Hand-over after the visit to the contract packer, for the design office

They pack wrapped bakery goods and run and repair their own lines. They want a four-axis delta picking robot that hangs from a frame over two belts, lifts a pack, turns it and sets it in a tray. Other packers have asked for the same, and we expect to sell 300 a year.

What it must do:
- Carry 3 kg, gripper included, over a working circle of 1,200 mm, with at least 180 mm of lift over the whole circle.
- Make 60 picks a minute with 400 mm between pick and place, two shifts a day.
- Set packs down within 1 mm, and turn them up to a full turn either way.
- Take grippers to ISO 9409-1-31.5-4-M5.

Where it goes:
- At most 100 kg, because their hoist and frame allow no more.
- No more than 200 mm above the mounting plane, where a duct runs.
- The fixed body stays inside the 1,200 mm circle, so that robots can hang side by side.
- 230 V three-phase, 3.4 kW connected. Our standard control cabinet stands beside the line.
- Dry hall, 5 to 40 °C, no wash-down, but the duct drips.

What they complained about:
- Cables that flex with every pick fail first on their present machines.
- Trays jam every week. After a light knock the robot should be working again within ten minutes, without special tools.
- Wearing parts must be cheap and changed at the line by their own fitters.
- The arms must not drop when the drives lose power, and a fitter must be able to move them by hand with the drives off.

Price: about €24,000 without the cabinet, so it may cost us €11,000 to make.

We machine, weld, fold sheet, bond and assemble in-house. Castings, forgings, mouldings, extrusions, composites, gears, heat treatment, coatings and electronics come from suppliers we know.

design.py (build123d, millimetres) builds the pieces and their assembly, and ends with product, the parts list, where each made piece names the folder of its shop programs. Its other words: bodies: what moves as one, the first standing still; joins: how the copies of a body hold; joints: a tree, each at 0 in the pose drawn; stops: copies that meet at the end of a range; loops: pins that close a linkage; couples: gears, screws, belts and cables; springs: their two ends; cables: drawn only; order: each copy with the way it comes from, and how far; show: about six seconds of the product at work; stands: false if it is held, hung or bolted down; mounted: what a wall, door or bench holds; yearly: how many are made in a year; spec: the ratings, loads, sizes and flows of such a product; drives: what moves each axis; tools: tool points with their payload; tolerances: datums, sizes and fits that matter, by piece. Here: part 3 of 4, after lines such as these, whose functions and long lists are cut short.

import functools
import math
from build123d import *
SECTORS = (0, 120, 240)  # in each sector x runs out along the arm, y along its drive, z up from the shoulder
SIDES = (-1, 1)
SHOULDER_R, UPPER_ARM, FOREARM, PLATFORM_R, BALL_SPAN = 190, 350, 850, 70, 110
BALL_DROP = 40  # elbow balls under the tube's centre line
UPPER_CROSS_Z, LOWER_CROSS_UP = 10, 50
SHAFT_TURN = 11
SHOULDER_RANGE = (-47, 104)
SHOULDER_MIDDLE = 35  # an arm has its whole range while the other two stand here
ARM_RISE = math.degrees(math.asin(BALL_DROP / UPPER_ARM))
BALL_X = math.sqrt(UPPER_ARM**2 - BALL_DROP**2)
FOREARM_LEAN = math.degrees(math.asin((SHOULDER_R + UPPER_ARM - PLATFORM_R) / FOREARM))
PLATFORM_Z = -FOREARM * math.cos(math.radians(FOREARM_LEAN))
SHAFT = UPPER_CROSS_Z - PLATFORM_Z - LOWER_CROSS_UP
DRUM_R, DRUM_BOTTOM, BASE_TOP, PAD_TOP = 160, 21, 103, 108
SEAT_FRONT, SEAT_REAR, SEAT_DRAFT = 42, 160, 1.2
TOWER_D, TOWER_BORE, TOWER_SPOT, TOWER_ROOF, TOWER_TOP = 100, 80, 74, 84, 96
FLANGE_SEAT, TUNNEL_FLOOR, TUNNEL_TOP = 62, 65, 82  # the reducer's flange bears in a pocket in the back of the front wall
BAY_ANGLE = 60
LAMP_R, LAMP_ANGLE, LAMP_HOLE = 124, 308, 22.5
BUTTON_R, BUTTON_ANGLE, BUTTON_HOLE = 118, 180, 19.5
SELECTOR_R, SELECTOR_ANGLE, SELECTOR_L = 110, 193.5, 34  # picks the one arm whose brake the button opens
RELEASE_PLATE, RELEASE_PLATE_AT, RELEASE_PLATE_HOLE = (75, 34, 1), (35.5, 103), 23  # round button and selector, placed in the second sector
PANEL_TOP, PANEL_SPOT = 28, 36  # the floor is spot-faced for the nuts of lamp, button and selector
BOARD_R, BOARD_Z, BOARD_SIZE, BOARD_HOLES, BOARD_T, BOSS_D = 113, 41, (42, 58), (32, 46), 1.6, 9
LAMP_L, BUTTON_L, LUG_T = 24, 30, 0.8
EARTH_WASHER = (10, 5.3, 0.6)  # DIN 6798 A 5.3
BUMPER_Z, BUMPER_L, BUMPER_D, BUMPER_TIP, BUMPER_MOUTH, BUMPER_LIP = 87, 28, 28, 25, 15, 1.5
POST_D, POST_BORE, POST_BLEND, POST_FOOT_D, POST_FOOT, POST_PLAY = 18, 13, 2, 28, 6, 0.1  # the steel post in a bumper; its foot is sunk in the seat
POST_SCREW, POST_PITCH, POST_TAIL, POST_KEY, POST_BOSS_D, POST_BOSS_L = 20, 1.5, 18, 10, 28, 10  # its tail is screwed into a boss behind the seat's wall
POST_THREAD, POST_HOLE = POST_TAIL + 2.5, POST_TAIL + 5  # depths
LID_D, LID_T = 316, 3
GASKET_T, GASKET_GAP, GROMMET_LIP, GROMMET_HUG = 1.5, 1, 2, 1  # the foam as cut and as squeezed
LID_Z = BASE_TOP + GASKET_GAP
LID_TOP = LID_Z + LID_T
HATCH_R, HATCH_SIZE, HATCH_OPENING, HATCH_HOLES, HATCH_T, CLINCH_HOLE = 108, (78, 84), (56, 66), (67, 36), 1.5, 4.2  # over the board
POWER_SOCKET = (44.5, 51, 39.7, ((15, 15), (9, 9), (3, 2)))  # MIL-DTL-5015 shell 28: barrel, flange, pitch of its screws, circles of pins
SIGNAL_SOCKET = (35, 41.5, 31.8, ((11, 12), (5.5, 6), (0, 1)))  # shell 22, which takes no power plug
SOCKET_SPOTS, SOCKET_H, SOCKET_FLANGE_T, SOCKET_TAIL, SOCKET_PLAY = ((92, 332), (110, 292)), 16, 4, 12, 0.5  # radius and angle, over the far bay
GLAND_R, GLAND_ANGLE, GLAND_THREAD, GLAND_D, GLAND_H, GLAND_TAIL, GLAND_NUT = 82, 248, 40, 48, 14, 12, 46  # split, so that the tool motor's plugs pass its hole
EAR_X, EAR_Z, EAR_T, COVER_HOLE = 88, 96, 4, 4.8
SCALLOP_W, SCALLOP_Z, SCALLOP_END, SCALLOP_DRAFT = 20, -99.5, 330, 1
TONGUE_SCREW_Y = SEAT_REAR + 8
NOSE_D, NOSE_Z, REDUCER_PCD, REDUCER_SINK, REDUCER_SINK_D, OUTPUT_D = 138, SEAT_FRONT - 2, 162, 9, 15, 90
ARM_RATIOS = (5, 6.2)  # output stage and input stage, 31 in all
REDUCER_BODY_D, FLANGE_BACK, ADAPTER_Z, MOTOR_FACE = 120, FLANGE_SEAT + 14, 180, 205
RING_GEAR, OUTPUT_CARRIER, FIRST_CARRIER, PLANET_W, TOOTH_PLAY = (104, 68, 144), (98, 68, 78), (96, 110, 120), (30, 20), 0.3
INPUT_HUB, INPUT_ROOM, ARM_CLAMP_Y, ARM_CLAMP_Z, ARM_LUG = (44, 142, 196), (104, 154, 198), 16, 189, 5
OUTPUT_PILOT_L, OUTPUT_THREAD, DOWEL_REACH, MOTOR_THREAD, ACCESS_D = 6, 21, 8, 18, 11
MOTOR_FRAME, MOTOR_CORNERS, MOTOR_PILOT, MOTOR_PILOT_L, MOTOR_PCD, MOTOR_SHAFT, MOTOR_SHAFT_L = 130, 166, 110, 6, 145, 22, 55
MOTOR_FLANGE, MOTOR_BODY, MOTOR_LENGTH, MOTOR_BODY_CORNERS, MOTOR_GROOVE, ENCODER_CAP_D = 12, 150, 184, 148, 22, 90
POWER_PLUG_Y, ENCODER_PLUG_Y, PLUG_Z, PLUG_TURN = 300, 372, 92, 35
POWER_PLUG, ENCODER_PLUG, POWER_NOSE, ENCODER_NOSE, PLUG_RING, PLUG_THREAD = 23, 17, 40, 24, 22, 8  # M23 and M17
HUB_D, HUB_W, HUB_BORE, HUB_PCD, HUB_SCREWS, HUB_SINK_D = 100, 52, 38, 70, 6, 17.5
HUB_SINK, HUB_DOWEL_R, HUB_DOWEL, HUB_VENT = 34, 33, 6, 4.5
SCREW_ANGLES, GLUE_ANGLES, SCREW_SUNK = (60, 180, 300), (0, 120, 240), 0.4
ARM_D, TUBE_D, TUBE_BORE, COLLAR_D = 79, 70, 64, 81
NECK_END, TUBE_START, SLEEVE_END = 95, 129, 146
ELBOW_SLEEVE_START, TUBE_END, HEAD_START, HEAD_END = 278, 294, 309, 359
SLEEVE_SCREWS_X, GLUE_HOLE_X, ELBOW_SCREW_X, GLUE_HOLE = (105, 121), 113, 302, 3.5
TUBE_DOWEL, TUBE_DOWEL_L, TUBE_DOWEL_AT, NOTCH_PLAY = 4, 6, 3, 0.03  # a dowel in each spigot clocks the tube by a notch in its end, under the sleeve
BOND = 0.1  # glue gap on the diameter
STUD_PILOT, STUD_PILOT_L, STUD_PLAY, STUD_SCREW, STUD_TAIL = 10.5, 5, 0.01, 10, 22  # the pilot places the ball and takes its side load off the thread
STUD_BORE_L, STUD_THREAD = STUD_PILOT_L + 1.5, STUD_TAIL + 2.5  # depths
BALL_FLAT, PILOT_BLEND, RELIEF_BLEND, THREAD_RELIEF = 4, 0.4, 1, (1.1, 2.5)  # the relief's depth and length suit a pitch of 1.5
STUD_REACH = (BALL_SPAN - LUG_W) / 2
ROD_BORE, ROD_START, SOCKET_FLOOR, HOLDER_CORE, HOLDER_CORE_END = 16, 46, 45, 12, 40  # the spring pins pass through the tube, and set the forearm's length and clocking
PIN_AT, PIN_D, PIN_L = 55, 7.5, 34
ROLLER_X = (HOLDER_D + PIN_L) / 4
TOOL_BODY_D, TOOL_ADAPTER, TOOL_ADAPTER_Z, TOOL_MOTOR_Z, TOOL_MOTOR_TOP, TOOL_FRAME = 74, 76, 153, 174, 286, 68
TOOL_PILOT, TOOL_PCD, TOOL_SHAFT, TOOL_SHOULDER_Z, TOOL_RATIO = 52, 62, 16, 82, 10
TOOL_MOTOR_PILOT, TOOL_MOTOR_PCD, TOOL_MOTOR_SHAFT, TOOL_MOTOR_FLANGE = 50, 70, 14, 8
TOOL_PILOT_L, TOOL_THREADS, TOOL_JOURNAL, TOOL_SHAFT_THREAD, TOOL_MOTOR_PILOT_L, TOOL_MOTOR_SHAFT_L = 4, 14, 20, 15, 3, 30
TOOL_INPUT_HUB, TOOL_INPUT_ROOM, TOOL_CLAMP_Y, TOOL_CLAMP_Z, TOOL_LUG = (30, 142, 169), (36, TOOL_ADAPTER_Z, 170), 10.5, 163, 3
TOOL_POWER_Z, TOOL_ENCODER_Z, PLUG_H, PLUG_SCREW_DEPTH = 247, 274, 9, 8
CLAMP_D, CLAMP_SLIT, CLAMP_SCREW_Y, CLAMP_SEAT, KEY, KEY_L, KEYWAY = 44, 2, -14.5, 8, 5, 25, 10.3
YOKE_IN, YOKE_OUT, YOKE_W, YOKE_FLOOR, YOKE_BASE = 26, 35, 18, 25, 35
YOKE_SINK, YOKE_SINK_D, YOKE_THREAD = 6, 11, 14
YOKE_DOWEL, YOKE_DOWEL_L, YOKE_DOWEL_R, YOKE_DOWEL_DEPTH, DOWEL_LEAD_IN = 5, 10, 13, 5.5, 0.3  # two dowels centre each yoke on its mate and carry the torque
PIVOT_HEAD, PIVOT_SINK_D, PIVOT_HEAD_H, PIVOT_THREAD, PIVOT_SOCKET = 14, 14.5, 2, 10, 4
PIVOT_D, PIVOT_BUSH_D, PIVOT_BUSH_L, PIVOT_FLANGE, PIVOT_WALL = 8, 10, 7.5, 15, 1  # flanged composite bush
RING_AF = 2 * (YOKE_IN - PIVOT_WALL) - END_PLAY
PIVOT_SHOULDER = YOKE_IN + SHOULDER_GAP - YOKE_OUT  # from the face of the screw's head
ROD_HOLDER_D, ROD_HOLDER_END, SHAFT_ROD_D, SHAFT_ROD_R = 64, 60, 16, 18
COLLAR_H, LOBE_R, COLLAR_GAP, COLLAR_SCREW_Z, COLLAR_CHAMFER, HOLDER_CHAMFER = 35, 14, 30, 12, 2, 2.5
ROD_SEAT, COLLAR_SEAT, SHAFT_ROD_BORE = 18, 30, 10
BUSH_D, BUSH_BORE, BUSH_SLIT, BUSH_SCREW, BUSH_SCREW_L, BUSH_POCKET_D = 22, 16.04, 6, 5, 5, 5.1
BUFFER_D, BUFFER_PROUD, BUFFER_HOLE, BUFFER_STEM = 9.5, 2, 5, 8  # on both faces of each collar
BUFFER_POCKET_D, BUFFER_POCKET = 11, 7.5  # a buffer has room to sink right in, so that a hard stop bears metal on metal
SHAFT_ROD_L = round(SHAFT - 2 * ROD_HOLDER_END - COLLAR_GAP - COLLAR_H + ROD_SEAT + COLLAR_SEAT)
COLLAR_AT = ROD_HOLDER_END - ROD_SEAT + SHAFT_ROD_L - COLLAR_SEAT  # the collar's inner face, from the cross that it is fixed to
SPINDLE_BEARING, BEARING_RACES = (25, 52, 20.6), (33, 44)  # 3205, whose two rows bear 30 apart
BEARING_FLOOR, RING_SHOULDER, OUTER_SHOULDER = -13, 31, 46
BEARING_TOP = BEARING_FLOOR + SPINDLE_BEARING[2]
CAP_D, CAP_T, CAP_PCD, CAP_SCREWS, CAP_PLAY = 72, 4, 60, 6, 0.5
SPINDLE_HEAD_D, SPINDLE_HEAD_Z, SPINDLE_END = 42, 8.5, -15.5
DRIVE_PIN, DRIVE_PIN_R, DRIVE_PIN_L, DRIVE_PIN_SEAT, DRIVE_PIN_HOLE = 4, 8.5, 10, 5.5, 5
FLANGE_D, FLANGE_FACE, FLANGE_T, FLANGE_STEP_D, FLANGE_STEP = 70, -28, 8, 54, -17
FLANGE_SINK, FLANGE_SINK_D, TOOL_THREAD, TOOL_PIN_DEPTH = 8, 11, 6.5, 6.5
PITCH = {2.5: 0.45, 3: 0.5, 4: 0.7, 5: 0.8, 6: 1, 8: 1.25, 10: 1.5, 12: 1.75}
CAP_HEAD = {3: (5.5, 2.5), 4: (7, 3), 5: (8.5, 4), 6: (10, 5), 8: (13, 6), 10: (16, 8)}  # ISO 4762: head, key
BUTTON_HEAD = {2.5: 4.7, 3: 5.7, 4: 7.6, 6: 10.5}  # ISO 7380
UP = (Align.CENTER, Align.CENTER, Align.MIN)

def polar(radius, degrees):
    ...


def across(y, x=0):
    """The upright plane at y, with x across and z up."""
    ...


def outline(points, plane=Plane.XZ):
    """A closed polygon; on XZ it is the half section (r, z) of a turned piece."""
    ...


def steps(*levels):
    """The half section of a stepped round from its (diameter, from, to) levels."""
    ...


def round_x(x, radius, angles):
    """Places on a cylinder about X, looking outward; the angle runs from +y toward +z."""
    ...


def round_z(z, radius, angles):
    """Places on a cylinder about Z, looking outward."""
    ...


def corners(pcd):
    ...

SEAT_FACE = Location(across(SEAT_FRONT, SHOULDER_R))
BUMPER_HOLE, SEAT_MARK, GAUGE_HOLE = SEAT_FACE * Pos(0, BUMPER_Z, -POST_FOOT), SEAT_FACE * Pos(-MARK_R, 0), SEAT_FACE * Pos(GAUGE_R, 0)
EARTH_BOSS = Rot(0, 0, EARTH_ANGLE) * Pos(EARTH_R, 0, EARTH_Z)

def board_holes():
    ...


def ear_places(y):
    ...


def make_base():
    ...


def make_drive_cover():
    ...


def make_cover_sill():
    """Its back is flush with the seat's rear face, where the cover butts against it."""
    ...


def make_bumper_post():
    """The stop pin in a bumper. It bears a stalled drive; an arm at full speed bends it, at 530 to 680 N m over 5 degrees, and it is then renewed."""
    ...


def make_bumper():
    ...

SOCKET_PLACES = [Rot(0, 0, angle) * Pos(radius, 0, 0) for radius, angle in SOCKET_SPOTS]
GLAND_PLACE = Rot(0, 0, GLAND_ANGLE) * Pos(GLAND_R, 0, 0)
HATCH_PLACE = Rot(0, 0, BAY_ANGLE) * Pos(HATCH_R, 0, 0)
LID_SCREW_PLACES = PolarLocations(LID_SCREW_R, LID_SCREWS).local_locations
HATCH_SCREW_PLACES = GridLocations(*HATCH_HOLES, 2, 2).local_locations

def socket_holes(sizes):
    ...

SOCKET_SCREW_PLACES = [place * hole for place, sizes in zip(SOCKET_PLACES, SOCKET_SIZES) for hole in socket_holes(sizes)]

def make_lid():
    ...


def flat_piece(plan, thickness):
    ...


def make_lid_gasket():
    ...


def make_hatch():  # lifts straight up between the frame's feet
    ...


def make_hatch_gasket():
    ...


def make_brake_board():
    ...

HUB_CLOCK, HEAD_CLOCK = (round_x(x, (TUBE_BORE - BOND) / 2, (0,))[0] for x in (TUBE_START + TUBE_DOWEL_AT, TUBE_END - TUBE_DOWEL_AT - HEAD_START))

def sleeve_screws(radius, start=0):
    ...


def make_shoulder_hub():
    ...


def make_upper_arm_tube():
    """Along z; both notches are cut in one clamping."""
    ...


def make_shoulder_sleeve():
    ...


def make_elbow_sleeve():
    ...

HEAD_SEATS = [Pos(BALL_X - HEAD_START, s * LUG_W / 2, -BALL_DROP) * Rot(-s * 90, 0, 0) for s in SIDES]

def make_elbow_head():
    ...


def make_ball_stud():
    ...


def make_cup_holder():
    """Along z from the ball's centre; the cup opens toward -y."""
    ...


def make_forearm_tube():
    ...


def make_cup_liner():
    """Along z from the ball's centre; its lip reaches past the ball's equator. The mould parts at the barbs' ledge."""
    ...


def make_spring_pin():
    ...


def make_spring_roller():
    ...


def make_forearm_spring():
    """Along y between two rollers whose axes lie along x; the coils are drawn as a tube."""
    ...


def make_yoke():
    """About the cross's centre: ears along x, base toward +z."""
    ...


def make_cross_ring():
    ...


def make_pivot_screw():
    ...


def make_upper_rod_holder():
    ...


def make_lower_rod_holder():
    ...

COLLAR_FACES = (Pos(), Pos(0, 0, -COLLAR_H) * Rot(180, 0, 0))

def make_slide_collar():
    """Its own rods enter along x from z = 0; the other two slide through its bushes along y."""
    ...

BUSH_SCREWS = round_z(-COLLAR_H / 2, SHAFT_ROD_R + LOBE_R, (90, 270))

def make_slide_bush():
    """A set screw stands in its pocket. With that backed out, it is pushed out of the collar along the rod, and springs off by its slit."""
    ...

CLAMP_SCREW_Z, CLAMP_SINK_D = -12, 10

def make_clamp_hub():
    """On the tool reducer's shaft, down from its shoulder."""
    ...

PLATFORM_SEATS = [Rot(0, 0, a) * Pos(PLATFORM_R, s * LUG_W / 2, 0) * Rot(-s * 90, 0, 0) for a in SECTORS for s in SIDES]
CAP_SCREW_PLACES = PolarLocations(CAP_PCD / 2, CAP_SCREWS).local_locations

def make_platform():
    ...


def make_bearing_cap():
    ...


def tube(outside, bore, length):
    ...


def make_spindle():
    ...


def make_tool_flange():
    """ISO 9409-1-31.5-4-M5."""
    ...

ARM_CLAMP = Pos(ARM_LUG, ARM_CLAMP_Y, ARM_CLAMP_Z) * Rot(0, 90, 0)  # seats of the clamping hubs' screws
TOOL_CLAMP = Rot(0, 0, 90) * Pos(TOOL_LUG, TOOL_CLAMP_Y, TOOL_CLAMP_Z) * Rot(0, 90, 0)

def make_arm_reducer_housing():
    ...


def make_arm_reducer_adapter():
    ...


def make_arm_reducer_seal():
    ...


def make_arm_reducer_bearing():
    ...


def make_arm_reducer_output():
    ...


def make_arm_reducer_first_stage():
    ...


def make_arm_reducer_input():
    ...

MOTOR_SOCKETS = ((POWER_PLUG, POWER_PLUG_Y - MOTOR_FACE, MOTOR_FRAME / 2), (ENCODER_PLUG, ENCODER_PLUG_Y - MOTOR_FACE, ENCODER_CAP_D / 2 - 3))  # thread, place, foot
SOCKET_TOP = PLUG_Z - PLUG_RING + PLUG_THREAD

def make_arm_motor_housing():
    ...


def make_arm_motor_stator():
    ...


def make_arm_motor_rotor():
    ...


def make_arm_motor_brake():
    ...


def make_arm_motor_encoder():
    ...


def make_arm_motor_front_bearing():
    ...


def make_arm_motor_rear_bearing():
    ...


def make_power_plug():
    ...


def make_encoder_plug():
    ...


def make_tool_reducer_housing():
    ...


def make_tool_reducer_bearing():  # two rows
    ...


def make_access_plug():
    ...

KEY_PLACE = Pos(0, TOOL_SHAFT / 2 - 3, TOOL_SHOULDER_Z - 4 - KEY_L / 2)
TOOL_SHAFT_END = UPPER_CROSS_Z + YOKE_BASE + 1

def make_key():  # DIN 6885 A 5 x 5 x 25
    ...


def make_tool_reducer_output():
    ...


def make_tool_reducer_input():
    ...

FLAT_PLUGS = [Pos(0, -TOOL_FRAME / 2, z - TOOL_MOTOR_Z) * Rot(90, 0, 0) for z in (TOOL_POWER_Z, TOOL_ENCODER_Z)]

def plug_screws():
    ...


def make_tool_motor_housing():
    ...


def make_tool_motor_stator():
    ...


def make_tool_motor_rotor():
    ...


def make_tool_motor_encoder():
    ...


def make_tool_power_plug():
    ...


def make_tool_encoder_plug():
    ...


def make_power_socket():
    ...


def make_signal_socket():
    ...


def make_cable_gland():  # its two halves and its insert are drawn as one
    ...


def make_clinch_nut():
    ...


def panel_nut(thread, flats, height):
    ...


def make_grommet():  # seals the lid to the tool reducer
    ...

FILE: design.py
def make_shaft_buffer():
    """z = 0 is the collar's face."""
    with BuildPart() as buffer:
        revolve(steps((BUFFER_HOLE + 0.4, -BUFFER_POCKET - BUFFER_STEM, -BUFFER_POCKET), (BUFFER_D, -BUFFER_POCKET, BUFFER_PROUD)), Axis.Z)
        fillet(buffer.edges().group_by(Axis.Z)[-1], 1.5)
    return buffer.part


def make_lamp_body():
    with BuildPart() as body:
        revolve(steps((22, -LAMP_L, 0), (29, 0, 2)), Axis.Z)
    return body.part


def make_lamp_lens():
    with BuildPart() as lens:
        with BuildSketch(Plane.XZ):
            with BuildLine():
                Polyline((0, 7), (0, 2), (13.5, 2))
                TangentArc((0, 7), (13.5, 2), tangent=(1, 0))
            make_face()
        revolve(axis=Axis.Z)
    return lens.part


def make_button_body():
    with BuildPart() as body:
        revolve(steps((17, -BUTTON_L, -16), (19, -16, 0), (22, 0, 2)), Axis.Z)
        chamfer(body.edges().group_by(Axis.Z)[-1], 0.8)
        with Locations((0, 0, 2)):
            Hole(7.35, 5.1)
    return body.part


def make_button_cap():
    with BuildPart() as cap:
        revolve(steps((14.5, -0.5, 2.3)), Axis.Z)
        fillet(cap.edges().group_by(Axis.Z)[-1], 0.25)
    return cap.part


def make_arm_selector():  # its knob is drawn as one with it
    with BuildPart() as selector:
        revolve(steps((17, -SELECTOR_L, -16), (19, -16, 0), (22, 0, 2), (15, 2, 4)), Axis.Z)
        with Locations((0, 0, 4)):
            Box(14, 5, 8, align=UP)
    return selector.part


def release_plate_plan():
    with BuildSketch() as plan:
        with Locations(Rot(0, 0, SECTORS[1]) * Pos(*RELEASE_PLATE_AT, 0)):
            RectangleRounded(*RELEASE_PLATE[:2], 4)
        with Locations(polar(BUTTON_R, BUTTON_ANGLE), polar(SELECTOR_R, SELECTOR_ANGLE)):
            Circle(RELEASE_PLATE_HOLE / 2, mode=Mode.SUBTRACT)
    return plan.sketch


def make_release_plate():
    return flat_piece(release_plate_plan(), RELEASE_PLATE[2])


def make_earth_lug():
    with BuildPart() as lug:
        with BuildSketch():
            Circle(4.75)
            Rectangle(9, 3.4, align=(Align.MIN, Align.CENTER))
            Circle(2.65, mode=Mode.SUBTRACT)
        extrude(amount=LUG_T)
        with BuildSketch(Plane.YZ.offset(7.3)):
            with Locations((0, 2)):
                Circle(2.45)
        extrude(amount=10.5)
    return lug.part


def make_pivot_bush():
    """The flange lies on z = 0."""
    with BuildPart() as bush:
        revolve(steps((PIVOT_BUSH_D, PIVOT_WALL - PIVOT_BUSH_L, 0), (PIVOT_FLANGE, 0, PIVOT_WALL)), Axis.Z)
        chamfer(bush.edges().group_by(Axis.Z)[0], 0.3)
        Hole(PIVOT_D / 2)
        fillet(bush.edges().group_by(Axis.Z)[-1].sort_by(SortBy.RADIUS)[0], 0.9 * PIVOT_WALL)
    return bush.part


def make_spindle_bearing_inner():
    return tube(BEARING_RACES[0], SPINDLE_BEARING[0], SPINDLE_BEARING[2])


def make_spindle_bearing_outer():
    with BuildPart() as ring:
        add(tube(SPINDLE_BEARING[1], BEARING_RACES[1], SPINDLE_BEARING[2]))
        with Locations((0, 0, 0.3)):  # balls and seals
            add(tube(BEARING_RACES[1] + 1, BEARING_RACES[0] + 0.1, SPINDLE_BEARING[2] - 0.6))
    return ring.part


def key_socket(z, flats):
    with BuildSketch(Plane.XY.offset(z)) as socket:
        RegularPolygon(flats / 2, 6, major_radius=False)
    return socket.sketch


@functools.cache
def cap_screw(d, length):
    head, key = CAP_HEAD[d]
    with BuildPart() as screw:
        revolve(outline([(0, -length), (d / 2 - 0.5, -length), (d / 2, 0.5 - length), (d / 2, 0), (head / 2, 0), (head / 2, 0.9 * d), (head / 2 - 0.1 * d, d), (0, d)]), Axis.Z)
        extrude(key_socket(d, key), -0.55 * d, mode=Mode.SUBTRACT)
    return screw.part


@functools.cache
def countersunk_screw(d, length):
    with BuildPart() as screw:
        revolve(outline([(0, -length), (0.4 * d, -length), (d / 2, 0.1 * d - length), (d / 2, -0.62 * d), (1.12 * d, 0), (0, 0)]), Axis.Z)
        extrude(key_socket(0, d / 2 + 0.5), -0.44 * d, mode=Mode.SUBTRACT)
    return screw.part


@functools.cache
def button_screw(d, length):
    head = BUTTON_HEAD[d] / 2
    with BuildPart() as screw:
        revolve(outline([(0, -length), (0.4 * d, -length), (d / 2, 0.1 * d - length), (d / 2, 0), (head, 0), (head, 0.1 * d), (0.8 * head, 0.35 * d), (0.4 * d, 0.55 * d), (0, 0.55 * d)]), Axis.Z)
        extrude(key_socket(0.55 * d, d / 2 + 0.5), -0.33 * d, mode=Mode.SUBTRACT)
    return screw.part


@functools.cache
def set_screw(d, length):
    with BuildPart() as screw:
        revolve(outline([(0, -length), (0.38 * d, -length), (d / 2, 0.12 * d - length), (d / 2, 0), (0, 0)]), Axis.Z)
        extrude(key_socket(0, d / 2), -0.48 * d, mode=Mode.SUBTRACT)
    return screw.part


def dowel(d, length):
    with BuildPart() as pin:
        Cylinder(d / 2, length, align=UP)
        chamfer(pin.edges().filter_by(GeomType.CIRCLE), d / 10)
    return pin.part


# ================================================================ places, in the pose with all three arms at zero
FLIP = Rot(180, 0, 0)
CENTRE = Pos(0, 0, -PLATFORM_Z - FLANGE_FACE)  # the tool flange's face is at z = 0
BASE = CENTRE * Rot(0, 0, 180)
SECTOR = [BASE * Rot(0, 0, a) for a in SECTORS]
DRIVE = [s * Location(Plane((SHOULDER_R, 0, 0), x_dir=(-1, 0, 0), z_dir=(0, 1, 0))) for s in SECTOR]
MOTOR = [d * Pos(0, 0, MOTOR_FACE) for d in DRIVE]
FACE = [s * SEAT_FACE for s in SECTOR]
ARM = [s * Pos(SHOULDER_R, 0, 0) * Rot(0, -ARM_RISE, 0) for s in SECTOR]
HUB_FACE = [a * Location(across(-HUB_W / 2)) for a in ARM]
PLATFORM = BASE * Pos(0, 0, PLATFORM_Z)
ELBOW_STUDS = [a * Pos(BALL_X, s * BALL_SPAN / 2, -BALL_DROP) * Rot(-s * 90, 0, 0) for a in ARM for s in SIDES]
PLATFORM_STUDS = [PLATFORM * Rot(0, 0, a) * Pos(PLATFORM_R, s * BALL_SPAN / 2, 0) * Rot(-s * 90, 0, 0) for a in SECTORS for s in SIDES]
PAIR = [PLATFORM * Rot(0, 0, a) * Pos(PLATFORM_R, 0, 0) * Rot(0, FOREARM_LEAN, 0) for a in SECTORS]
ROD = [p * Pos(0, s * BALL_SPAN / 2, 0) * Rot(0, 0, 90 - s * 90) for p in PAIR for s in SIDES]
CUP = [rod * end for rod in ROD for end in (Pos(0, 0, FOREARM) * Rot(0, 180, 0), Pos())]
PIN_ENDS = [cup * Pos(0, 0, PIN_AT) * Rot(0, s * 90, 0) for cup in CUP for s in SIDES]
SPRING = [p * Pos(s * ROLLER_X, 0, z) for p in PAIR for z in (FOREARM - PIN_AT, PIN_AT) for s in SIDES]
TURNED = CENTRE * Rot(0, 0, SHAFT_TURN)
CROSS = [TURNED * Pos(0, 0, UPPER_CROSS_Z), TURNED * Pos(0, 0, PLATFORM_Z + LOWER_CROSS_UP)]
YOKE = [CROSS[0] * Rot(0, 0, 90), CROSS[0] * FLIP, CROSS[1], CROSS[1] * Rot(0, 0, 90) * FLIP]  # drive, upper half, lower half, spindle
HALF = [YOKE[1] * Rot(0, 0, 90), YOKE[2]]  # each half of the shaft has its rods along x
COLLAR = [h * Pos(0, 0, COLLAR_AT) * FLIP for h in HALF]
EAR = [y * place for y in YOKE for place in round_z(0, 0, (0, 180))]
OUTPUT = TURNED * Rot(0, 0, 90)
CLAMP = OUTPUT * Pos(0, 0, TOOL_SHOULDER_Z)
SPINDLE = OUTPUT * Pos(0, 0, PLATFORM_Z)
TOOL_MOTOR = CENTRE * Pos(0, 0, TOOL_MOTOR_Z)
TOOL_PLUG = [TOOL_MOTOR * plug for plug in FLAT_PLUGS]
ACCESS = [*(d * ARM_CLAMP * Pos(0, 0, MOTOR_FRAME / 2 - ARM_LUG) for d in DRIVE), CENTRE * TOOL_CLAMP * Pos(0, 0, TOOL_ADAPTER / 2 - TOOL_LUG)]
LID, ON_LID = BASE * Pos(0, 0, LID_Z), BASE * Pos(0, 0, LID_TOP)
SOCKET = [LID * place for place in SOCKET_PLACES]
GLAND, HATCH = ON_LID * GLAND_PLACE, ON_LID * HATCH_PLACE
TUBE_DOWELS = [a * place for a in ARM for place in (HUB_CLOCK, Pos(HEAD_START, 0, 0) * HEAD_CLOCK)]
BUFFER = [c * face for c in COLLAR for face in COLLAR_FACES]
LAMP = BASE * Pos(*polar(LAMP_R, LAMP_ANGLE), DRUM_BOTTOM) * FLIP
BUTTON = BASE * Pos(*polar(BUTTON_R, BUTTON_ANGLE), DRUM_BOTTOM) * FLIP
SELECTOR = BASE * Pos(*polar(SELECTOR_R, SELECTOR_ANGLE), DRUM_BOTTOM) * FLIP
BOARD = BASE * Rot(0, 0, BAY_ANGLE) * Pos(BOARD_R, 0, BOARD_Z)
EARTH = BASE * EARTH_BOSS * Rot(0, 0, -90)


def copies(piece, places, shift=Pos()):
    return [place * shift * piece for place in places]


def pattern(frames, places):
    return [frame * (place if isinstance(place, Location) else Pos(*place)) for frame in frames for place in places]


if __name__ == "__main__":
    assembly = Compound(children=[
        BASE * make_base(),  # Base-1
        BASE * Pos(0, 0, BASE_TOP) * make_lid_gasket(),  # Lid gasket-1
        LID * make_lid(),  # Lid-1
        *copies(countersunk_screw(3, 12), pattern([ON_LID], LID_SCREW_PLACES)),  # Lid screw
        *copies(make_clinch_nut(), pattern([LID * HATCH_PLACE], HATCH_SCREW_PLACES), FLIP),  # Hatch nut
        HATCH * make_hatch_gasket(),  # Hatch gasket-1
        HATCH * Pos(0, 0, GASKET_GAP) * make_hatch(),  # Hatch-1

        *copies(button_screw(3, 8), pattern([HATCH], HATCH_SCREW_PLACES), Pos(0, 0, GASKET_GAP + HATCH_T)),  # Hatch screw
        SOCKET[0] * make_power_socket(),  # Power socket-1
        SOCKET[1] * make_signal_socket(),  # Signal socket-1
        *copies(button_screw(3, 8), pattern([ON_LID], SOCKET_SCREW_PLACES)),  # Socket screw
        GLAND * make_cable_gland(),  # Cable gland-1
        GLAND * Pos(0, 0, -LID_T - 5) * Rot(0, 0, 30) * panel_nut(GLAND_THREAD, GLAND_NUT, 5),  # Cable gland nut-1
        LID * make_grommet(),  # Grommet-1
        BOARD * make_brake_board(),  # Brake board-1
        *copies(cap_screw(3, 6), pattern([BASE], board_holes()), Pos(0, 0, BOARD_T)),  # Board screw
        EARTH * make_earth_lug(),  # Earth lug-1
        EARTH * Pos(0, 0, LUG_T) * tube(*EARTH_WASHER),  # Earth lock washer-1
        EARTH * Pos(0, 0, LUG_T + EARTH_WASHER[2]) * cap_screw(5, 10),  # Earth screw-1
        LAMP * make_lamp_body(),  # Status lamp-1
        LAMP * make_lamp_lens(),  # Status lamp lens-1
        LAMP * Pos(0, 0, DRUM_BOTTOM - PANEL_TOP - 3) * panel_nut(22, 25, 3),  # Status lamp nut-1
        BUTTON * make_button_body(),  # Brake release switch-1
        BUTTON * make_button_cap(),  # Brake release button-1
        SELECTOR * make_arm_selector(),  # Arm selector-1
        *copies(panel_nut(19, 22, 3), [BUTTON, SELECTOR], Pos(0, 0, DRUM_BOTTOM - PANEL_TOP - 3)),  # Brake release nut
        BASE * Pos(0, 0, DRUM_BOTTOM - RELEASE_PLATE[2]) * make_release_plate(),  # Release plate-1
        *copies(make_cover_sill(), SECTOR, Pos(SHOULDER_R, SEAT_REAR, BASE_TOP)),  # Cover sill
        *copies(make_drive_cover(), SECTOR, Pos(SHOULDER_R, 0, 0)),  # Drive cover
        *copies(button_screw(4, 10), pattern(SECTOR, [*ear_places(SEAT_REAR + EAR_T), Pos(SHOULDER_R, TONGUE_SCREW_Y, SCALLOP_Z) * FLIP])),  # Cover screw
        *copies(make_bumper(), FACE, Pos(0, BUMPER_Z, 0)),  # Bumper
        *copies(make_bumper_post(), FACE, Pos(0, BUMPER_Z, 0)),  # Bumper post
        *copies(make_arm_reducer_housing(), DRIVE),  # Arm reducer housing
        *copies(make_arm_reducer_adapter(), DRIVE),  # Arm reducer adapter
        *copies(make_arm_reducer_seal(), DRIVE),  # Arm reducer seal
        *copies(make_arm_reducer_bearing(), DRIVE),  # Arm reducer bearing
        *copies(make_arm_reducer_output(), DRIVE),  # Arm reducer output
        *copies(make_arm_reducer_first_stage(), DRIVE),  # Arm reducer first stage
        *copies(make_arm_reducer_input(), DRIVE),  # Arm reducer input
        *copies(cap_screw(5, 16), DRIVE, ARM_CLAMP),  # Arm clamp screw
        *copies(cap_screw(8, 25), pattern(FACE, corners(REDUCER_PCD)), Pos(0, 0, -REDUCER_SINK)),  # Reducer screw
        *copies(make_arm_motor_housing(), MOTOR),  # Arm motor housing
        *copies(make_arm_motor_stator(), MOTOR),  # Arm motor stator
        *copies(make_arm_motor_rotor(), MOTOR),  # Arm motor rotor
        *copies(make_arm_motor_front_bearing(), MOTOR),  # Arm motor front bearing
        *copies(make_arm_motor_rear_bearing(), MOTOR),  # Arm motor rear bearing
        *copies(make_arm_motor_brake(), MOTOR),  # Arm motor brake
        *copies(make_arm_motor_encoder(), MOTOR),  # Arm motor encoder
        *copies(cap_screw(8, 25), pattern(MOTOR, corners(MOTOR_PCD)), Pos(0, 0, MOTOR_FLANGE)),  # Motor screw
        *copies(make_power_plug(), DRIVE, Pos(0, PLUG_Z, POWER_PLUG_Y)),  # Power plug
        *copies(make_encoder_plug(), DRIVE, Pos(0, PLUG_Z, ENCODER_PLUG_Y) * Rot(0, PLUG_TURN, 0)),  # Encoder plug
        *copies(make_shoulder_hub(), ARM),  # Shoulder hub
        *copies(cap_screw(10, 35), pattern(HUB_FACE, PolarLocations(HUB_PCD / 2, HUB_SCREWS, 30)), Pos(0, 0, -HUB_SINK)),  # Hub screw
        *copies(dowel(HUB_DOWEL, 16), HUB_FACE, Pos(HUB_DOWEL_R, 0, -HUB_W - DOWEL_REACH)),  # Hub dowel
        *copies(make_shoulder_sleeve(), ARM, Pos(NECK_END, 0, 0)),  # Shoulder sleeve
        *copies(countersunk_screw(4, 10), pattern(ARM, sleeve_screws(ARM_D / 2 - SCREW_SUNK))),  # Sleeve screw
        *copies(make_upper_arm_tube(), ARM, Pos(TUBE_START, 0, 0) * Rot(0, 90, 0)),  # Upper arm tube
        *copies(dowel(TUBE_DOWEL, TUBE_DOWEL_L), TUBE_DOWELS, Pos(0, 0, -TUBE_DOWEL_L / 2 - BOND)),  # Tube dowel
        *copies(make_elbow_sleeve(), ARM, Pos(HEAD_START, 0, 0) * Rot(0, 0, 180)),  # Elbow sleeve
        *copies(set_screw(4, 4), pattern(ARM, round_x(ELBOW_SCREW_X, (TUBE_D - BOND / 2) / 2 + 4, GLUE_ANGLES))),  # Elbow set screw
        *copies(make_elbow_head(), ARM, Pos(HEAD_START, 0, 0)),  # Elbow head
        *copies(make_ball_stud(), ELBOW_STUDS + PLATFORM_STUDS),  # Ball stud
        *copies(make_forearm_tube(), ROD, Pos(0, 0, ROD_START)),  # Forearm tube
        *copies(make_cup_holder(), CUP),  # Cup holder
        *copies(make_cup_liner(), CUP, Rot(-90, 0, 0)),  # Cup liner
        *copies(make_spring_pin(), PIN_ENDS[::2]),  # Spring pin
        *copies(make_spring_roller(), PIN_ENDS, Pos(0, 0, ROLLER_X)),  # Spring roller
        *copies(cap_screw(5, 8), PIN_ENDS, Pos(0, 0, PIN_L / 2)),  # Roller screw
        *copies(make_forearm_spring(), SPRING),  # Forearm spring
        CENTRE * make_tool_reducer_housing(),  # Tool reducer housing-1
        CENTRE * make_tool_reducer_bearing(),  # Tool reducer bearing-1
        OUTPUT * make_tool_reducer_output(),  # Tool reducer output-1
        CENTRE * make_tool_reducer_input(),  # Tool reducer input-1
        CENTRE * TOOL_CLAMP * cap_screw(4, 10),  # Tool clamp screw-1
        *copies(make_access_plug(), ACCESS),  # Access plug
        *copies(cap_screw(5, 20), pattern([CENTRE], corners(TOOL_PCD)), Pos(0, 0, TOWER_ROOF) * FLIP),  # Tool reducer screw
        TOOL_MOTOR * make_tool_motor_housing(),  # Tool motor housing-1
        TOOL_MOTOR * make_tool_motor_stator(),  # Tool motor stator-1
        TOOL_MOTOR * make_tool_motor_rotor(),  # Tool motor rotor-1
        TOOL_MOTOR * make_tool_motor_encoder(),  # Tool motor encoder-1
        *copies(cap_screw(5, 20), pattern([TOOL_MOTOR], corners(TOOL_MOTOR_PCD)), Pos(0, 0, TOOL_MOTOR_FLANGE)),  # Tool motor screw
        TOOL_PLUG[0] * make_tool_power_plug(),  # Tool power plug-1
        TOOL_PLUG[1] * make_tool_encoder_plug(),  # Tool encoder plug-1
        *copies(button_screw(2.5, 16), pattern([TOOL_MOTOR], plug_screws()), Pos(0, 0, PLUG_H)),  # Plug screw
        OUTPUT * KEY_PLACE * make_key(),  # Key-1
        CLAMP * make_clamp_hub(),  # Clamp hub-1
        CLAMP * Pos(CLAMP_SEAT, CLAMP_SCREW_Y, CLAMP_SCREW_Z) * Rot(0, 90, 0) * cap_screw(5, 20),  # Clamp screw-1
        *copies(make_yoke(), YOKE),  # Yoke
        *copies(cap_screw(6, 16), YOKE, Pos(0, 0, YOKE_FLOOR + YOKE_SINK) * FLIP),  # Yoke screw with thread lock
        *copies(dowel(YOKE_DOWEL, YOKE_DOWEL_L), pattern(YOKE, PolarLocations(YOKE_DOWEL_R, 2)), Pos(0, 0, YOKE_BASE - YOKE_DOWEL_DEPTH)),  # Yoke dowel
        *copies(make_cross_ring(), CROSS),  # Cross ring
        *copies(make_pivot_bush(), EAR, Pos(0, 0, RING_AF / 2)),  # Pivot bush
        *copies(make_pivot_screw(), EAR, Pos(0, 0, YOKE_OUT)),  # Pivot screw
        YOKE[1] * Pos(0, 0, ROD_HOLDER_END) * make_upper_rod_holder(),  # Upper rod holder-1
        YOKE[2] * Pos(0, 0, ROD_HOLDER_END) * make_lower_rod_holder(),  # Lower rod holder-1
        *copies(tube(SHAFT_ROD_D, SHAFT_ROD_BORE, SHAFT_ROD_L), pattern(HALF, PolarLocations(SHAFT_ROD_R, 2)), Pos(0, 0, ROD_HOLDER_END - ROD_SEAT)),  # Shaft rod
        *copies(make_slide_collar(), COLLAR),  # Slide collar
        *copies(make_slide_bush(), pattern(COLLAR, PolarLocations(SHAFT_ROD_R, 2, 90))),  # Slide bush
        *copies(set_screw(BUSH_SCREW, BUSH_SCREW_L), pattern(COLLAR, BUSH_SCREWS)),  # Bush screw
        *copies(make_shaft_buffer(), BUFFER),  # Shaft buffer
        *copies(set_screw(4, 4), pattern(COLLAR, round_z(-COLLAR_SCREW_Z, SHAFT_ROD_R + SHAFT_ROD_D / 2 + 4, (0, 180)))),  # Collar set screw
        PLATFORM * make_platform(),  # Platform-1
        PLATFORM * Pos(0, 0, BEARING_FLOOR) * make_spindle_bearing_outer(),  # Spindle bearing outer ring-1
        PLATFORM * Pos(0, 0, BEARING_FLOOR) * make_spindle_bearing_inner(),  # Spindle bearing inner ring-1
        PLATFORM * Pos(0, 0, BEARING_TOP) * make_bearing_cap(),  # Bearing cap-1
        *copies(countersunk_screw(4, 12), pattern([PLATFORM], CAP_SCREW_PLACES), Pos(0, 0, BEARING_TOP + CAP_T)),  # Cap screw
        SPINDLE * make_spindle(),  # Spindle-1
        *copies(dowel(DRIVE_PIN, DRIVE_PIN_L), pattern([SPINDLE], PolarLocations(DRIVE_PIN_R, 2)), Pos(0, 0, SPINDLE_END + DRIVE_PIN_SEAT - DRIVE_PIN_L)),  # Drive pin
        SPINDLE * make_tool_flange(),  # Tool flange-1
        SPINDLE * Pos(0, 0, FLANGE_FACE + FLANGE_SINK) * FLIP * button_screw(6, 16),  # Flange screw with thread lock-1
    ])


# ================================================================ product
X, Y, Z = (1, 0, 0), (0, 1, 0), (0, 0, 1)
BACK_X, BACK_Y, BACK_Z = (-1, 0, 0), (0, -1, 0), (0, 0, -1)
ARMS = range(3)


def spot(frame, point=(0, 0, 0)):
    return [round(v, 4) for v in (frame * Pos(*point)).position]


def way(frame, direction=Z):
    return [round(v, 6) for v in (frame * Pos(*direction)).position - frame.position]


def nth(name, k, count=1):
    """The k-th set of that many copies."""
    return [f"{name}-{k * count + i + 1}" for i in range(count)]


def one(name, k=0):
    return nth(name, k)[0]


def put(names, frame=Pos(), direction=Z, travel=40):
    return {"put": [names] if isinstance(names, str) else names, "from": way(frame, direction), "travel": travel}


def put_by(name, frame, *moves):
    return {"put": [name], "path": [way(frame, move) for move in moves]}


def made(name, material, finish, **more):
    return {name: {"folder": name.lower().replace(" ", "_"), "material": material, "finish": finish, **more}}


def thread(d, start, end, male=False, pitch=None):
    return {"male": male, "d": d, "pitch": pitch or PITCH[d], "from": list(start), "to": list(end)}


def tapped_ring(d, places, start, end):
    return [thread(d, (x, y, start), (x, y, end)) for x, y in places]


def stud_threads(seats):
    return [thread(STUD_SCREW, spot(seat, (0, 0, -STUD_BORE_L)), spot(seat, (0, 0, -STUD_THREAD))) for seat in seats]


def socket_threads(sizes):
    return [thread(3, spot(hole), spot(hole, (0, 0, -SOCKET_FLANGE_T))) for hole in socket_holes(sizes)]


def unit(bought, parts):
    """The parts of one bought unit: name, grams, material, finish and the threads, if it has any."""
    return {name: {"bought": bought, "grams": grams, "material": material, "finish": finish, **({"threads": threads[0]} if threads else {})} for name, grams, material, finish, *threads in parts}


ALUMINIUM, BLACK, WHITE, TAN, BRIGHT = "aluminium 6061-T6", "black anodised", "white paint", "#d9c79a plastic", "stainless steel"
CARBON = {"material": "carbon fibre composite", "finish": "#1d1d1f plastic"}

pieces = {
    **made("Base", "aluminium A356", WHITE,
           threads=[thread(POST_SCREW, spot(hole), spot(hole, (0, 0, -POST_THREAD)), pitch=POST_PITCH) for hole in (Rot(0, 0, a) * BUMPER_HOLE for a in SECTORS)]),
    **made("Lid", "aluminium 5052-H32", WHITE),
    **made("Hatch", "aluminium 5052-H32", WHITE),
    **made("Lid gasket", "foam", "black rubber"),  # closed-cell EPDM
    **made("Hatch gasket", "foam", "black rubber"),
    **made("Bumper", "rubber NBR", "black rubber"),
    **made("Bumper post", "mild steel S235", "blackened steel",  # hot-rolled, so that it bends and doesn't break
           threads=[thread(POST_SCREW, (0, 0, -POST_FOOT - THREAD_RELIEF[1]), (0, 0, -POST_FOOT - POST_TAIL), male=True, pitch=POST_PITCH)]),
    **made("Drive cover", "ABS", "white plastic"),
    **made("Cover sill", "rubber NBR", "black rubber"),  # cut from strip
    **made("Brake board", "FR4", "green plastic"),
    **made("Shoulder hub", ALUMINIUM, BLACK),
    **made("Shoulder sleeve", ALUMINIUM, BLACK),
    **made("Elbow sleeve", ALUMINIUM, BLACK),
    **made("Elbow head", ALUMINIUM, BLACK, threads=stud_threads(HEAD_SEATS)),
    **made("Ball stud", "stainless steel 420", BRIGHT,  # 1.4028 +QT850 bar, which yields at 650 N/mm2; ball and neck are induction hardened
           threads=[thread(STUD_SCREW, (0, 0, -STUD_REACH - STUD_PILOT_L - THREAD_RELIEF[1]), (0, 0, -STUD_REACH - STUD_TAIL), male=True)]),
    **made("Cup holder", ALUMINIUM, BLACK),
    **made("Cup liner", "acetal (POM)", TAN),
    **made("Spring pin", "stainless steel 303", BRIGHT),
    **made("Spring roller", "acetal (POM)", TAN),
    **made("Clamp hub", ALUMINIUM, BLACK),
    **made("Yoke", "aluminium 7075-T6", BLACK, threads=[thread(PIVOT_THREAD, (s * YOKE_IN, 0, 0), (s * (YOKE_OUT - PIVOT_HEAD_H), 0, 0), pitch=1) for s in SIDES]),
    **made("Cross ring", "aluminium 7075-T6", BLACK),
    **made("Pivot screw", "stainless steel 303", BRIGHT, threads=[thread(PIVOT_THREAD, (0, 0, -PIVOT_HEAD_H - 2), (0, 0, PIVOT_SHOULDER), male=True, pitch=1)]),
    **made("Upper rod holder", ALUMINIUM, BLACK),
    **made("Lower rod holder", ALUMINIUM, BLACK),
    **made("Slide collar", ALUMINIUM, BLACK),
    **made("Slide bush", "acetal (POM)", "black plastic"),  # a bearing grade, filled with PTFE
    **made("Platform", "aluminium 7075-T6", BLACK, threads=stud_threads(PLATFORM_SEATS)),
    **made("Bearing cap", ALUMINIUM, BLACK),
    **made("Spindle", "aluminium 7075-T6", BLACK),
    **made("Tool flange", "aluminium 7075-T6", BLACK),
    **unit("planetary reducer 31:1, two stages, flange output with crossed roller bearing, 260 N m rated, 480 N m peak, 3 arcmin", [
        ("Arm reducer housing", 3490, "steel", "steel", tapped_ring(8, corners(REDUCER_PCD), FLANGE_SEAT, FLANGE_BACK)),
        ("Arm reducer adapter", 970, "aluminium", "aluminium", tapped_ring(8, corners(MOTOR_PCD), MOTOR_FACE, MOTOR_FACE - MOTOR_THREAD)),
        ("Arm reducer seal", 30, "rubber NBR", "black rubber"),
        ("Arm reducer bearing", 500, "steel", "steel"),
        ("Arm reducer output", 2700, "steel", "steel", tapped_ring(10, [polar(HUB_PCD / 2, 30 - ARM_RISE + 60 * i) for i in range(HUB_SCREWS)], HUB_W / 2, HUB_W / 2 + OUTPUT_THREAD)),
        ("Arm reducer first stage", 1330, "steel", "steel"),
        ("Arm reducer input", 545, "steel", "steel", [thread(5, spot(ARM_CLAMP, (0, 0, -ARM_LUG - 0.6)), spot(ARM_CLAMP, (0, 0, -18)))])]),
    **unit("AC servo motor, 130 mm frame, 230 V 1 kW, 4.77 N m at 2000 rpm, 14.3 N m peak, 3000 rpm at most, with thermal protector, 24 V brake 10 N m and batteryless multi-turn 23-bit absolute encoder", [
        ("Arm motor housing", 2200, "aluminium", "black paint",
         [thread(d, (0, SOCKET_TOP, z), (0, SOCKET_TOP - PLUG_THREAD - 2, z), male=True, pitch=1) for d, z, _ in MOTOR_SOCKETS]),
        ("Arm motor stator", 2400, "steel", "copper"),
        ("Arm motor rotor", 1500, "steel", "steel"),
        ("Arm motor front bearing", 130, "steel", "steel"),
        ("Arm motor rear bearing", 65, "steel", "steel"),
        ("Arm motor brake", 800, "steel", "blackened steel"),
        ("Arm motor encoder", 100, "PBT-GF30", "black plastic")]),
    **unit("planetary reducer 10:1, size 60, keyed shaft, 20 N m rated, 40 N m peak, 5 arcmin", [
        ("Tool reducer housing", 750, "aluminium", "aluminium", tapped_ring(5, corners(TOOL_PCD), TOWER_TOP, TOWER_TOP + TOOL_THREADS) + tapped_ring(5, corners(TOOL_MOTOR_PCD), TOOL_MOTOR_Z, TOOL_MOTOR_Z - TOOL_THREADS)),
        ("Tool reducer bearing", 140, "steel", "steel"),
        ("Tool reducer output", 420, "steel", "steel", [thread(6, (0, 0, TOOL_SHAFT_END), (0, 0, TOOL_SHAFT_END + TOOL_SHAFT_THREAD))]),
        ("Tool reducer input", 110, "steel", "steel", [thread(4, spot(TOOL_CLAMP, (0, 0, -TOOL_LUG - 0.6)), spot(TOOL_CLAMP, (0, 0, -11)))])]),
    **unit("AC servo motor, 68 mm square, 50 mm pilot, 230 V 400 W, 1.27 N m, 3.8 N m peak, 3000 rpm, with thermal protector and batteryless multi-turn 23-bit absolute encoder", [
        ("Tool motor housing", 600, "aluminium", "black paint", [thread(2.5, spot(place), spot(place, (0, 0, -PLUG_SCREW_DEPTH))) for place in plug_screws()]),
        ("Tool motor stator", 560, "steel", "copper"),
        ("Tool motor rotor", 330, "steel", "steel"),
        ("Tool motor encoder", 40, "PBT-GF30", "black plastic")]),
    **unit("angled M23 servo power plug, keyed, 6 poles, 630 V 20 A", [("Power plug", 110, "zinc", "nickel", [thread(POWER_PLUG, (0, -PLUG_RING, 0), (0, PLUG_THREAD - PLUG_RING, 0), pitch=1)])]),
    **unit("angled M17 encoder plug, keyed, 7 poles", [("Encoder plug", 55, "zinc", "nickel", [thread(ENCODER_PLUG, (0, -PLUG_RING, 0), (0, PLUG_THREAD - PLUG_RING, 0), pitch=1)])]),
    **unit("flat servo power plug, keyed, 4 poles, 250 V 10 A", [("Tool power plug", 20, "PBT-GF30", "black plastic")]),
    **unit("flat encoder plug, keyed, 7 poles", [("Tool encoder plug", 8, "PBT-GF30", "black plastic")]),
    **unit("square-flange panel socket with gasket, rear mount, shell 28, keyed, 26 poles, 500 V 22 A", [("Power socket", 85, "aluminium", "nickel", socket_threads(POWER_SOCKET))]),
    **unit("square-flange panel socket with gasket, rear mount, shell 22, keyed, 19 poles, shielded, 50 V 3 A", [("Signal socket", 55, "aluminium", "nickel", socket_threads(SIGNAL_SOCKET))]),
    **unit("split cable gland M40 x 1.5 with strain relief, two-hole insert for cables of 4 and 5 mm, IP54", [
        ("Cable gland", 35, "PA6", "black plastic", [thread(GLAND_THREAD, (0, 0, 0), (0, 0, -GLAND_TAIL), male=True, pitch=1.5)])]),
    **unit("plastic hole plug, 11 mm", [("Access plug", 0.6, "PA6", "black plastic")]),
    **unit("lock nut M40 x 1.5", [("Cable gland nut", 22, "brass", "nickel", [thread(GLAND_THREAD, (0, 0, 0), (0, 0, 5), pitch=1.5)])]),
    **unit("toothed lock washer DIN 6798 A 5.3", [("Earth lock washer", 0.3, "stainless steel", BRIGHT)]),
    **unit("ring terminal M5 for 1.5 to 2.5 mm2", [("Earth lug", 2, "copper", "tin")]),
    **unit("green LED pilot lamp, 22 mm, 24 V 0.5 W", [
        ("Status lamp", 14, "PC", "black plastic", [thread(22, (0, 0, 0), (0, 0, -16), male=True, pitch=1)]),
        ("Status lamp lens", 3, "PC", "#5fd320 plastic")]),
    **unit("panel nut M22 x 1", [("Status lamp nut", 4, "brass", "nickel", [thread(22, (0, 0, 0), (0, 0, 3), pitch=1)])]),
    **unit("momentary push button switch, 19 mm, 24 V 5 A", [
        ("Brake release switch", 16, "stainless steel", BRIGHT, [thread(19, (0, 0, 0), (0, 0, -16), male=True, pitch=1)]),
        ("Brake release button", 3, "stainless steel", BRIGHT)]),
    **unit("three-position selector switch, 19 mm, two changeover contacts that break before they make, 24 V 5 A", [
        ("Arm selector", 25, "stainless steel", BRIGHT, [thread(19, (0, 0, 0), (0, 0, -16), male=True, pitch=1)])]),
    **unit("engraved aluminium plate 75 x 34 x 1 with adhesive back: the arms' numbers, and to hold the chosen arm before the button is pressed", [
        ("Release plate", 4.6, "aluminium", "aluminium")]),
    **unit("panel nut M19 x 1", [("Brake release nut", 3, "brass", "nickel", [thread(19, (0, 0, 0), (0, 0, 3), pitch=1)])]),
    **unit("push-in rubber buffer 9.5 x 9.5, for a 5 mm hole", [("Shaft buffer", 1, "rubber", "black rubber")]),
    **unit("double-row angular contact ball bearing 3205-2RS, 25 x 52 x 20.6, clearance C2, C 21.6 kN, C0 14.3 kN", [
        ("Spindle bearing outer ring", 122, "steel", "steel"),
        ("Spindle bearing inner ring", 58, "steel", "steel")]),
    **unit("extension spring, stainless wire 1.8, 12 across, 25 coils, long hooks, free length 98, 3.5 N/mm, initial tension 15 N", [("Forearm spring", 18, "stainless steel", BRIGHT)]),
    **unit("flanged composite bush 8 x 10 x 7.5, flange 15", [("Pivot bush", 2.33, "mild steel strip with sintered bronze and PTFE lining", "tin-plated steel")]),
    "Grommet": {"bought": "push-in rubber grommet for a 102 mm hole, 102 x 73, 3 mm panel", "material": "rubber EPDM", "finish": "black rubber", "grams": 38},
    "Upper arm tube": {"bought": "roll-wrapped carbon tube, ground to 70 h9 x 64 H9, cut to length within 0.1, with a notch in each end, in line within 0.03", "grams": 160, **CARBON},
    "Forearm tube": {"bought": "roll-wrapped carbon tube, ground to 19 h9 x 16, cut to length, with two parallel holes 7.5 H8, 740 apart within 0.05", "grams": 97, **CARBON},
    "Shaft rod": {"bought": "roll-wrapped carbon tube with the outer half of its wall at 45 degrees, ground to 16 h8 x 10, cut to length", "grams": 101, **CARBON},
    "Key": {"bought": "parallel key DIN 6885 A 5 x 5 x 25", "material": "steel", "finish": "steel", "grams": 4.7},
    "Hub dowel": {"bought": "ISO2338 6x16"},
    "Tube dowel": {"bought": "ISO2338 4x6"},
    "Yoke dowel": {"bought": "ISO2338 5x10"},
    "Drive pin": {"bought": "ISO2338 4x10"},
    "Hatch nut": {"bought": "CLINCH M3"},
    **{name: {"bought": size, "finish": finish} for name, size, finish in (
        ("Lid screw", "ISO10642 M3x12", BRIGHT), ("Board screw", "ISO4762 M3x6", BRIGHT), ("Earth screw", "ISO4762 M5x10", BRIGHT), ("Cover screw", "ISO7380 M4x10", "blackened steel"),
        ("Hatch screw", "ISO7380 M3x8", BRIGHT), ("Socket screw", "ISO7380 M3x8", BRIGHT), ("Bush screw", "ISO4026 M5x5", "blackened steel"),
        ("Reducer screw", "ISO4762 M8x25", "zinc steel"), ("Motor screw", "ISO4762 M8x25", "zinc steel"),
        ("Hub screw", "ISO4762 M10x35", "blackened steel"), ("Sleeve screw", "ISO10642 M4x10", "blackened steel"), ("Elbow set screw", "ISO4026 M4x4", BRIGHT),
        ("Roller screw", "ISO4762 M5x8", BRIGHT), ("Tool reducer screw", "ISO4762 M5x20", "blackened steel"), ("Tool motor screw", "ISO4762 M5x20", "blackened steel"),
        ("Clamp screw", "ISO4762 M5x20", "blackened steel"), ("Yoke screw with thread lock", "ISO4762 M6x16", "blackened steel"), ("Collar set screw", "ISO4026 M4x4", BRIGHT),
        ("Plug screw", "ISO7380 M2.5x16", BRIGHT), ("Arm clamp screw", "ISO4762 M5x16", "blackened steel"), ("Tool clamp screw", "ISO4762 M4x10", "blackened steel"),
        ("Cap screw", "ISO10642 M4x12", BRIGHT), ("Flange screw with thread lock", "ISO7380 M6x16", "blackened steel"))},
}


def yoke_set(k):
    return [one("Yoke", k), *nth("Yoke dowel", k, 2), one("Yoke screw with thread lock", k), *nth("Pivot screw", k, 2)]


def shaft_half(k, holder):
    return [one(holder), *yoke_set(k + 1), *nth("Shaft rod", k, 2), one("Slide collar", k), *nth("Slide bush", k, 2), *nth("Bush screw", k, 2), *nth("Collar set screw", k, 2),
            *nth("Shaft buffer", k, 2)]


# Each pair's springs hang between its two forearms, and the rollers turn on their pins; all are listed with one forearm
bodies = {
    "base": ["Base-1"],
    **{f"upper arm {k + 1}": [*(one(name, k) for name in ("Arm reducer output", "Shoulder hub", "Shoulder sleeve", "Upper arm tube", "Elbow sleeve", "Elbow head")), *nth("Hub screw", k, HUB_SCREWS),
                              one("Hub dowel", k), *nth("Tube dowel", k, 2), *nth("Sleeve screw", k, 6), *nth("Elbow set screw", k, 3), *nth("Ball stud", k, 2)] for k in ARMS},
    **{f"first stage {k + 1}": [one("Arm reducer first stage", k)] for k in ARMS},
    **{f"arm rotor {k + 1}": [one("Arm motor rotor", k), one("Arm reducer input", k), one("Arm clamp screw", k)] for k in ARMS},
    **{f"forearm {k + 1}": [one("Forearm tube", k), *nth("Cup holder", k, 2), *nth("Cup liner", k, 2), *nth("Spring pin", k, 2), *nth("Spring roller", k, 4), *nth("Roller screw", k, 4),
                            *(nth("Forearm spring", k // 2, 4) if k % 2 == 0 else [])] for k in range(6)},
    "platform": ["Platform-1", *nth("Ball stud", 1, 6), "Spindle bearing outer ring-1", "Bearing cap-1", *nth("Cap screw", 0, CAP_SCREWS)],
    "tool rotor": ["Tool motor rotor-1", "Tool reducer input-1", "Tool clamp screw-1"],
    "drive yoke": ["Tool reducer output-1", "Key-1", "Clamp hub-1", "Clamp screw-1", *yoke_set(0)],
    "upper cross": ["Cross ring-1", *nth("Pivot bush", 0, 4)],
    "upper shaft": shaft_half(0, "Upper rod holder"),
    "lower shaft": shaft_half(1, "Lower rod holder"),
    "lower cross": ["Cross ring-2", *nth("Pivot bush", 1, 4)],
    "spindle": ["Spindle-1", *yoke_set(3), "Spindle bearing inner ring-1", *nth("Drive pin", 0, 2), "Tool flange-1", "Flange screw with thread lock-1"],
    "release button": ["Brake release button-1"],
}

# Tubes and rods are bonded with epoxy, spring pins with retaining compound. The liners are a light press fit as well.
# Dowels and spring pins clock the bonded links; each cures on a gauge that holds its ball centres within 0.05.
# The shaft's rods cure with its two collars slid together, so that they lie true in the bushes; the collars' set screws go in afterwards.
# Ball studs (30 N m), yoke screws (class 12.9, 13 N m), bumper posts (80 N m) and all other screws on moving links go in with thread lock.
# The bush screws only locate, and are never tightened: each is turned in until it touches its pocket's floor, and backed off a quarter turn in its thread lock.
joins = [
    *([one("Upper arm tube", k), one(name, k), "glue"] for k in ARMS for name in ("Shoulder hub", "Shoulder sleeve", "Elbow sleeve", "Elbow head")),
    *([one("Hub dowel", k), one("Shoulder hub", k), "press"] for k in ARMS),
    *([one("Tube dowel", k), one(("Shoulder hub", "Elbow head")[k % 2], k // 2), "press"] for k in range(6)),
    *([one("Bumper", k), one("Bumper post", k), "glue"] for k in ARMS),
    *([one("Cover sill", k), "Base-1", "glue"] for k in ARMS),
    ["Release plate-1", "Base-1", "glue"],
    *([one("Forearm tube", k // 2), one("Cup holder", k), "glue"] for k in range(12)),
    *([one("Cup liner", k), one("Cup holder", k), "snap"] for k in range(12)),
    *([one("Spring pin", k), one("Cup holder", k), "glue"] for k in range(12)),
    *([one("Shaft rod", k), holder, "glue"] for k in range(4) for holder in (("Upper rod holder-1", "Lower rod holder-1")[k // 2], one("Slide collar", k // 2))),
    *([one("Shaft buffer", k), one("Slide collar", k // 2), "press"] for k in range(4)),
    *([one("Pivot bush", k), one("Cross ring", k // 4), "press"] for k in range(8)),
    *([one("Yoke dowel", k), one("Yoke", k // 2), "press"] for k in range(8)),
    *([one("Drive pin", k), "Spindle-1", "press"] for k in range(2)),
    ["Grommet-1", "Lid-1", "snap"],
    *([nut, "Lid-1", "press"] for nut in nth("Hatch nut", 0, 4)),
    ["Clamp hub-1", "Tool reducer output-1", "clamp"],
    *([one("Arm reducer input", k), one("Arm motor rotor", k), "clamp"] for k in ARMS),
    ["Tool reducer input-1", "Tool motor rotor-1", "clamp"],
    *([one("Access plug", k), housing, "press"] for k, housing in enumerate([*nth("Arm reducer adapter", 0, 3), "Tool reducer housing-1"])),
]


def joint(name, kind, on, moves, frame, axis=Z, **more):
    return {"name": name, "type": kind, "on": on, "moves": moves, "at": spot(frame), "axis": way(frame, axis), **more}


SLIDE_RANGE = (COLLAR_AT + COLLAR_H + BUFFER_PROUD + ROD_HOLDER_END - SHAFT, 2 * (COLLAR_AT - BUFFER_PROUD) - SHAFT)
# The springs keep each forearm from spinning about its own axis; its ball joints are listed as free
joints = [
    *(joint(f"shoulder {k + 1}", "hinge", "base", f"upper arm {k + 1}", DRIVE[k], range=list(SHOULDER_RANGE),
            after={f"shoulder {other + 1}": SHOULDER_MIDDLE for other in ARMS if other != k}) for k in ARMS),
    *(joint(f"first stage {k + 1}", "hinge", "base", f"first stage {k + 1}", DRIVE[k] * Pos(0, 0, FIRST_CARRIER[1])) for k in ARMS),
    *(joint(f"arm rotor {k + 1}", "hinge", "base", f"arm rotor {k + 1}", MOTOR[k]) for k in ARMS),
    *(joint(f"elbow {k + 1}", "ball", f"upper arm {k // 2 + 1}", f"forearm {k + 1}", ELBOW_STUDS[k]) for k in range(6)),
    joint("platform ball", "ball", "forearm 1", "platform", CUP[1]),
    joint("tool", "hinge", "base", "drive yoke", CLAMP, range=[-360, 360]),
    joint("tool rotor", "hinge", "base", "tool rotor", TOOL_MOTOR),
    joint("upper cross", "hinge", "drive yoke", "upper cross", YOKE[0], X),
    joint("upper yoke", "hinge", "upper cross", "upper shaft", YOKE[1], X),
    joint("shaft slide", "slide", "upper shaft", "lower shaft", COLLAR[1], Z, range=list(SLIDE_RANGE)),
    joint("lower cross", "hinge", "lower shaft", "lower cross", YOKE[2], X),
    joint("spindle", "hinge", "platform", "spindle", SPINDLE),
    joint("brake release", "slide", "base", "release button", BUTTON, BACK_Z, range=[0, 2.5]),
]

loops = [
    *({"between": [f"forearm {k + 1}", "platform"], "type": "ball", "at": spot(CUP[2 * k + 1])} for k in range(1, 6)),
    *({"between": ["lower cross", "spindle"], "at": spot(ear, (0, 0, YOKE_IN - PIVOT_BUSH_L / 2)), "axis": way(ear)} for ear in EAR[6:]),
]

# In the bought reducers the planets are drawn as one with their carriers
couples = [
    *({"follows": f"first stage {k + 1}", "drive": f"shoulder {k + 1}", "ratio": ARM_RATIOS[0], "between": [one("Arm reducer first stage", k), one("Arm reducer output", k)], "unit": True} for k in ARMS),
    *({"follows": f"arm rotor {k + 1}", "drive": f"first stage {k + 1}", "ratio": ARM_RATIOS[1], "between": [one("Arm reducer input", k), one("Arm reducer first stage", k)], "unit": True} for k in ARMS),
    {"follows": "tool rotor", "drive": "tool", "ratio": TOOL_RATIO, "between": ["Tool reducer input-1", "Tool reducer output-1"], "unit": True},
]

springs = [{"copy": one("Forearm spring", k), "from": [f"forearm {k // 4 * 2 + 1}", spot(place, (0, -BALL_SPAN / 2, 0))], "to": [f"forearm {k // 4 * 2 + 2}", spot(place, (0, BALL_SPAN / 2, 0))]}
           for k, place in enumerate(SPRING)]


def screws_in(name, k, places, travel=30):
    """One step for each screw of the k-th set, along its own axis."""
    return [put(screw, place, Z, travel) for screw, place in zip(nth(name, k, len(places)), places)]


def upper_arm_steps(k):
    arm = ARM[k]
    return [
        {"put": [one("Shoulder hub", k)]},
        put(one("Hub dowel", k), arm, Y, 20),
        put(one("Tube dowel", 2 * k), arm, Y, 20),
        put(one("Shoulder sleeve", k), arm, X, 70),
        *screws_in("Sleeve screw", k, pattern([arm], sleeve_screws(ARM_D / 2))),
        put(one("Upper arm tube", k), arm, X),
        put(one("Elbow sleeve", k), arm, X),
        {"group": f"elbow head {k + 1}", "steps": [{"put": [one("Elbow head", k)]}, put(one("Tube dowel", 2 * k + 1), arm, Y, 20)]},
        put(f"@elbow head {k + 1}", arm, X, 60),
        *screws_in("Elbow set screw", k, pattern([arm], round_x(ELBOW_SCREW_X, TUBE_D / 2, GLUE_ANGLES))),
        *screws_in("Ball stud", k, ELBOW_STUDS[2 * k:2 * k + 2]),
    ]


def forearm_steps(k):
    steps_ = [{"put": [one("Forearm tube", k)]}]
    for c in (2 * k, 2 * k + 1):
        ends = PIN_ENDS[2 * c:2 * c + 2]
        steps_ += [put(one("Cup holder", c), CUP[c], BACK_Z), put(one("Cup liner", c), CUP[c], BACK_Y), put(one("Spring pin", c), CUP[c], X), *screws_in("Spring roller", c, ends), *screws_in("Roller screw", c, ends)]
    return steps_


def drive_steps(k):
    return [
        {"put": [one(f"Arm reducer {part}", k) for part in ("housing", "adapter", "seal", "bearing", "output", "first stage", "input")]},
        put([one(f"Arm motor {part}", k) for part in ("housing", "stator", "rotor", "front bearing", "rear bearing", "brake", "encoder")], MOTOR[k], Z, 70),
        put(nth("Motor screw", k, 4), MOTOR[k], Z, 200),
        put(one("Arm clamp screw", k), ACCESS[k], Z, 90),
        put(one("Access plug", k), ACCESS[k]),
    ]


def cross_steps(k):
    return [{"put": [one("Cross ring", k)]}, *screws_in("Pivot bush", k, EAR[4 * k:4 * k + 4], 15)]


def collar_steps(k):
    return [{"put": [one("Slide collar", k)]}, put(nth("Slide bush", k, 2), COLLAR[k]), *screws_in("Bush screw", k, pattern([COLLAR[k]], BUSH_SCREWS)), *screws_in("Shaft buffer", k, BUFFER[2 * k:2 * k + 2])]
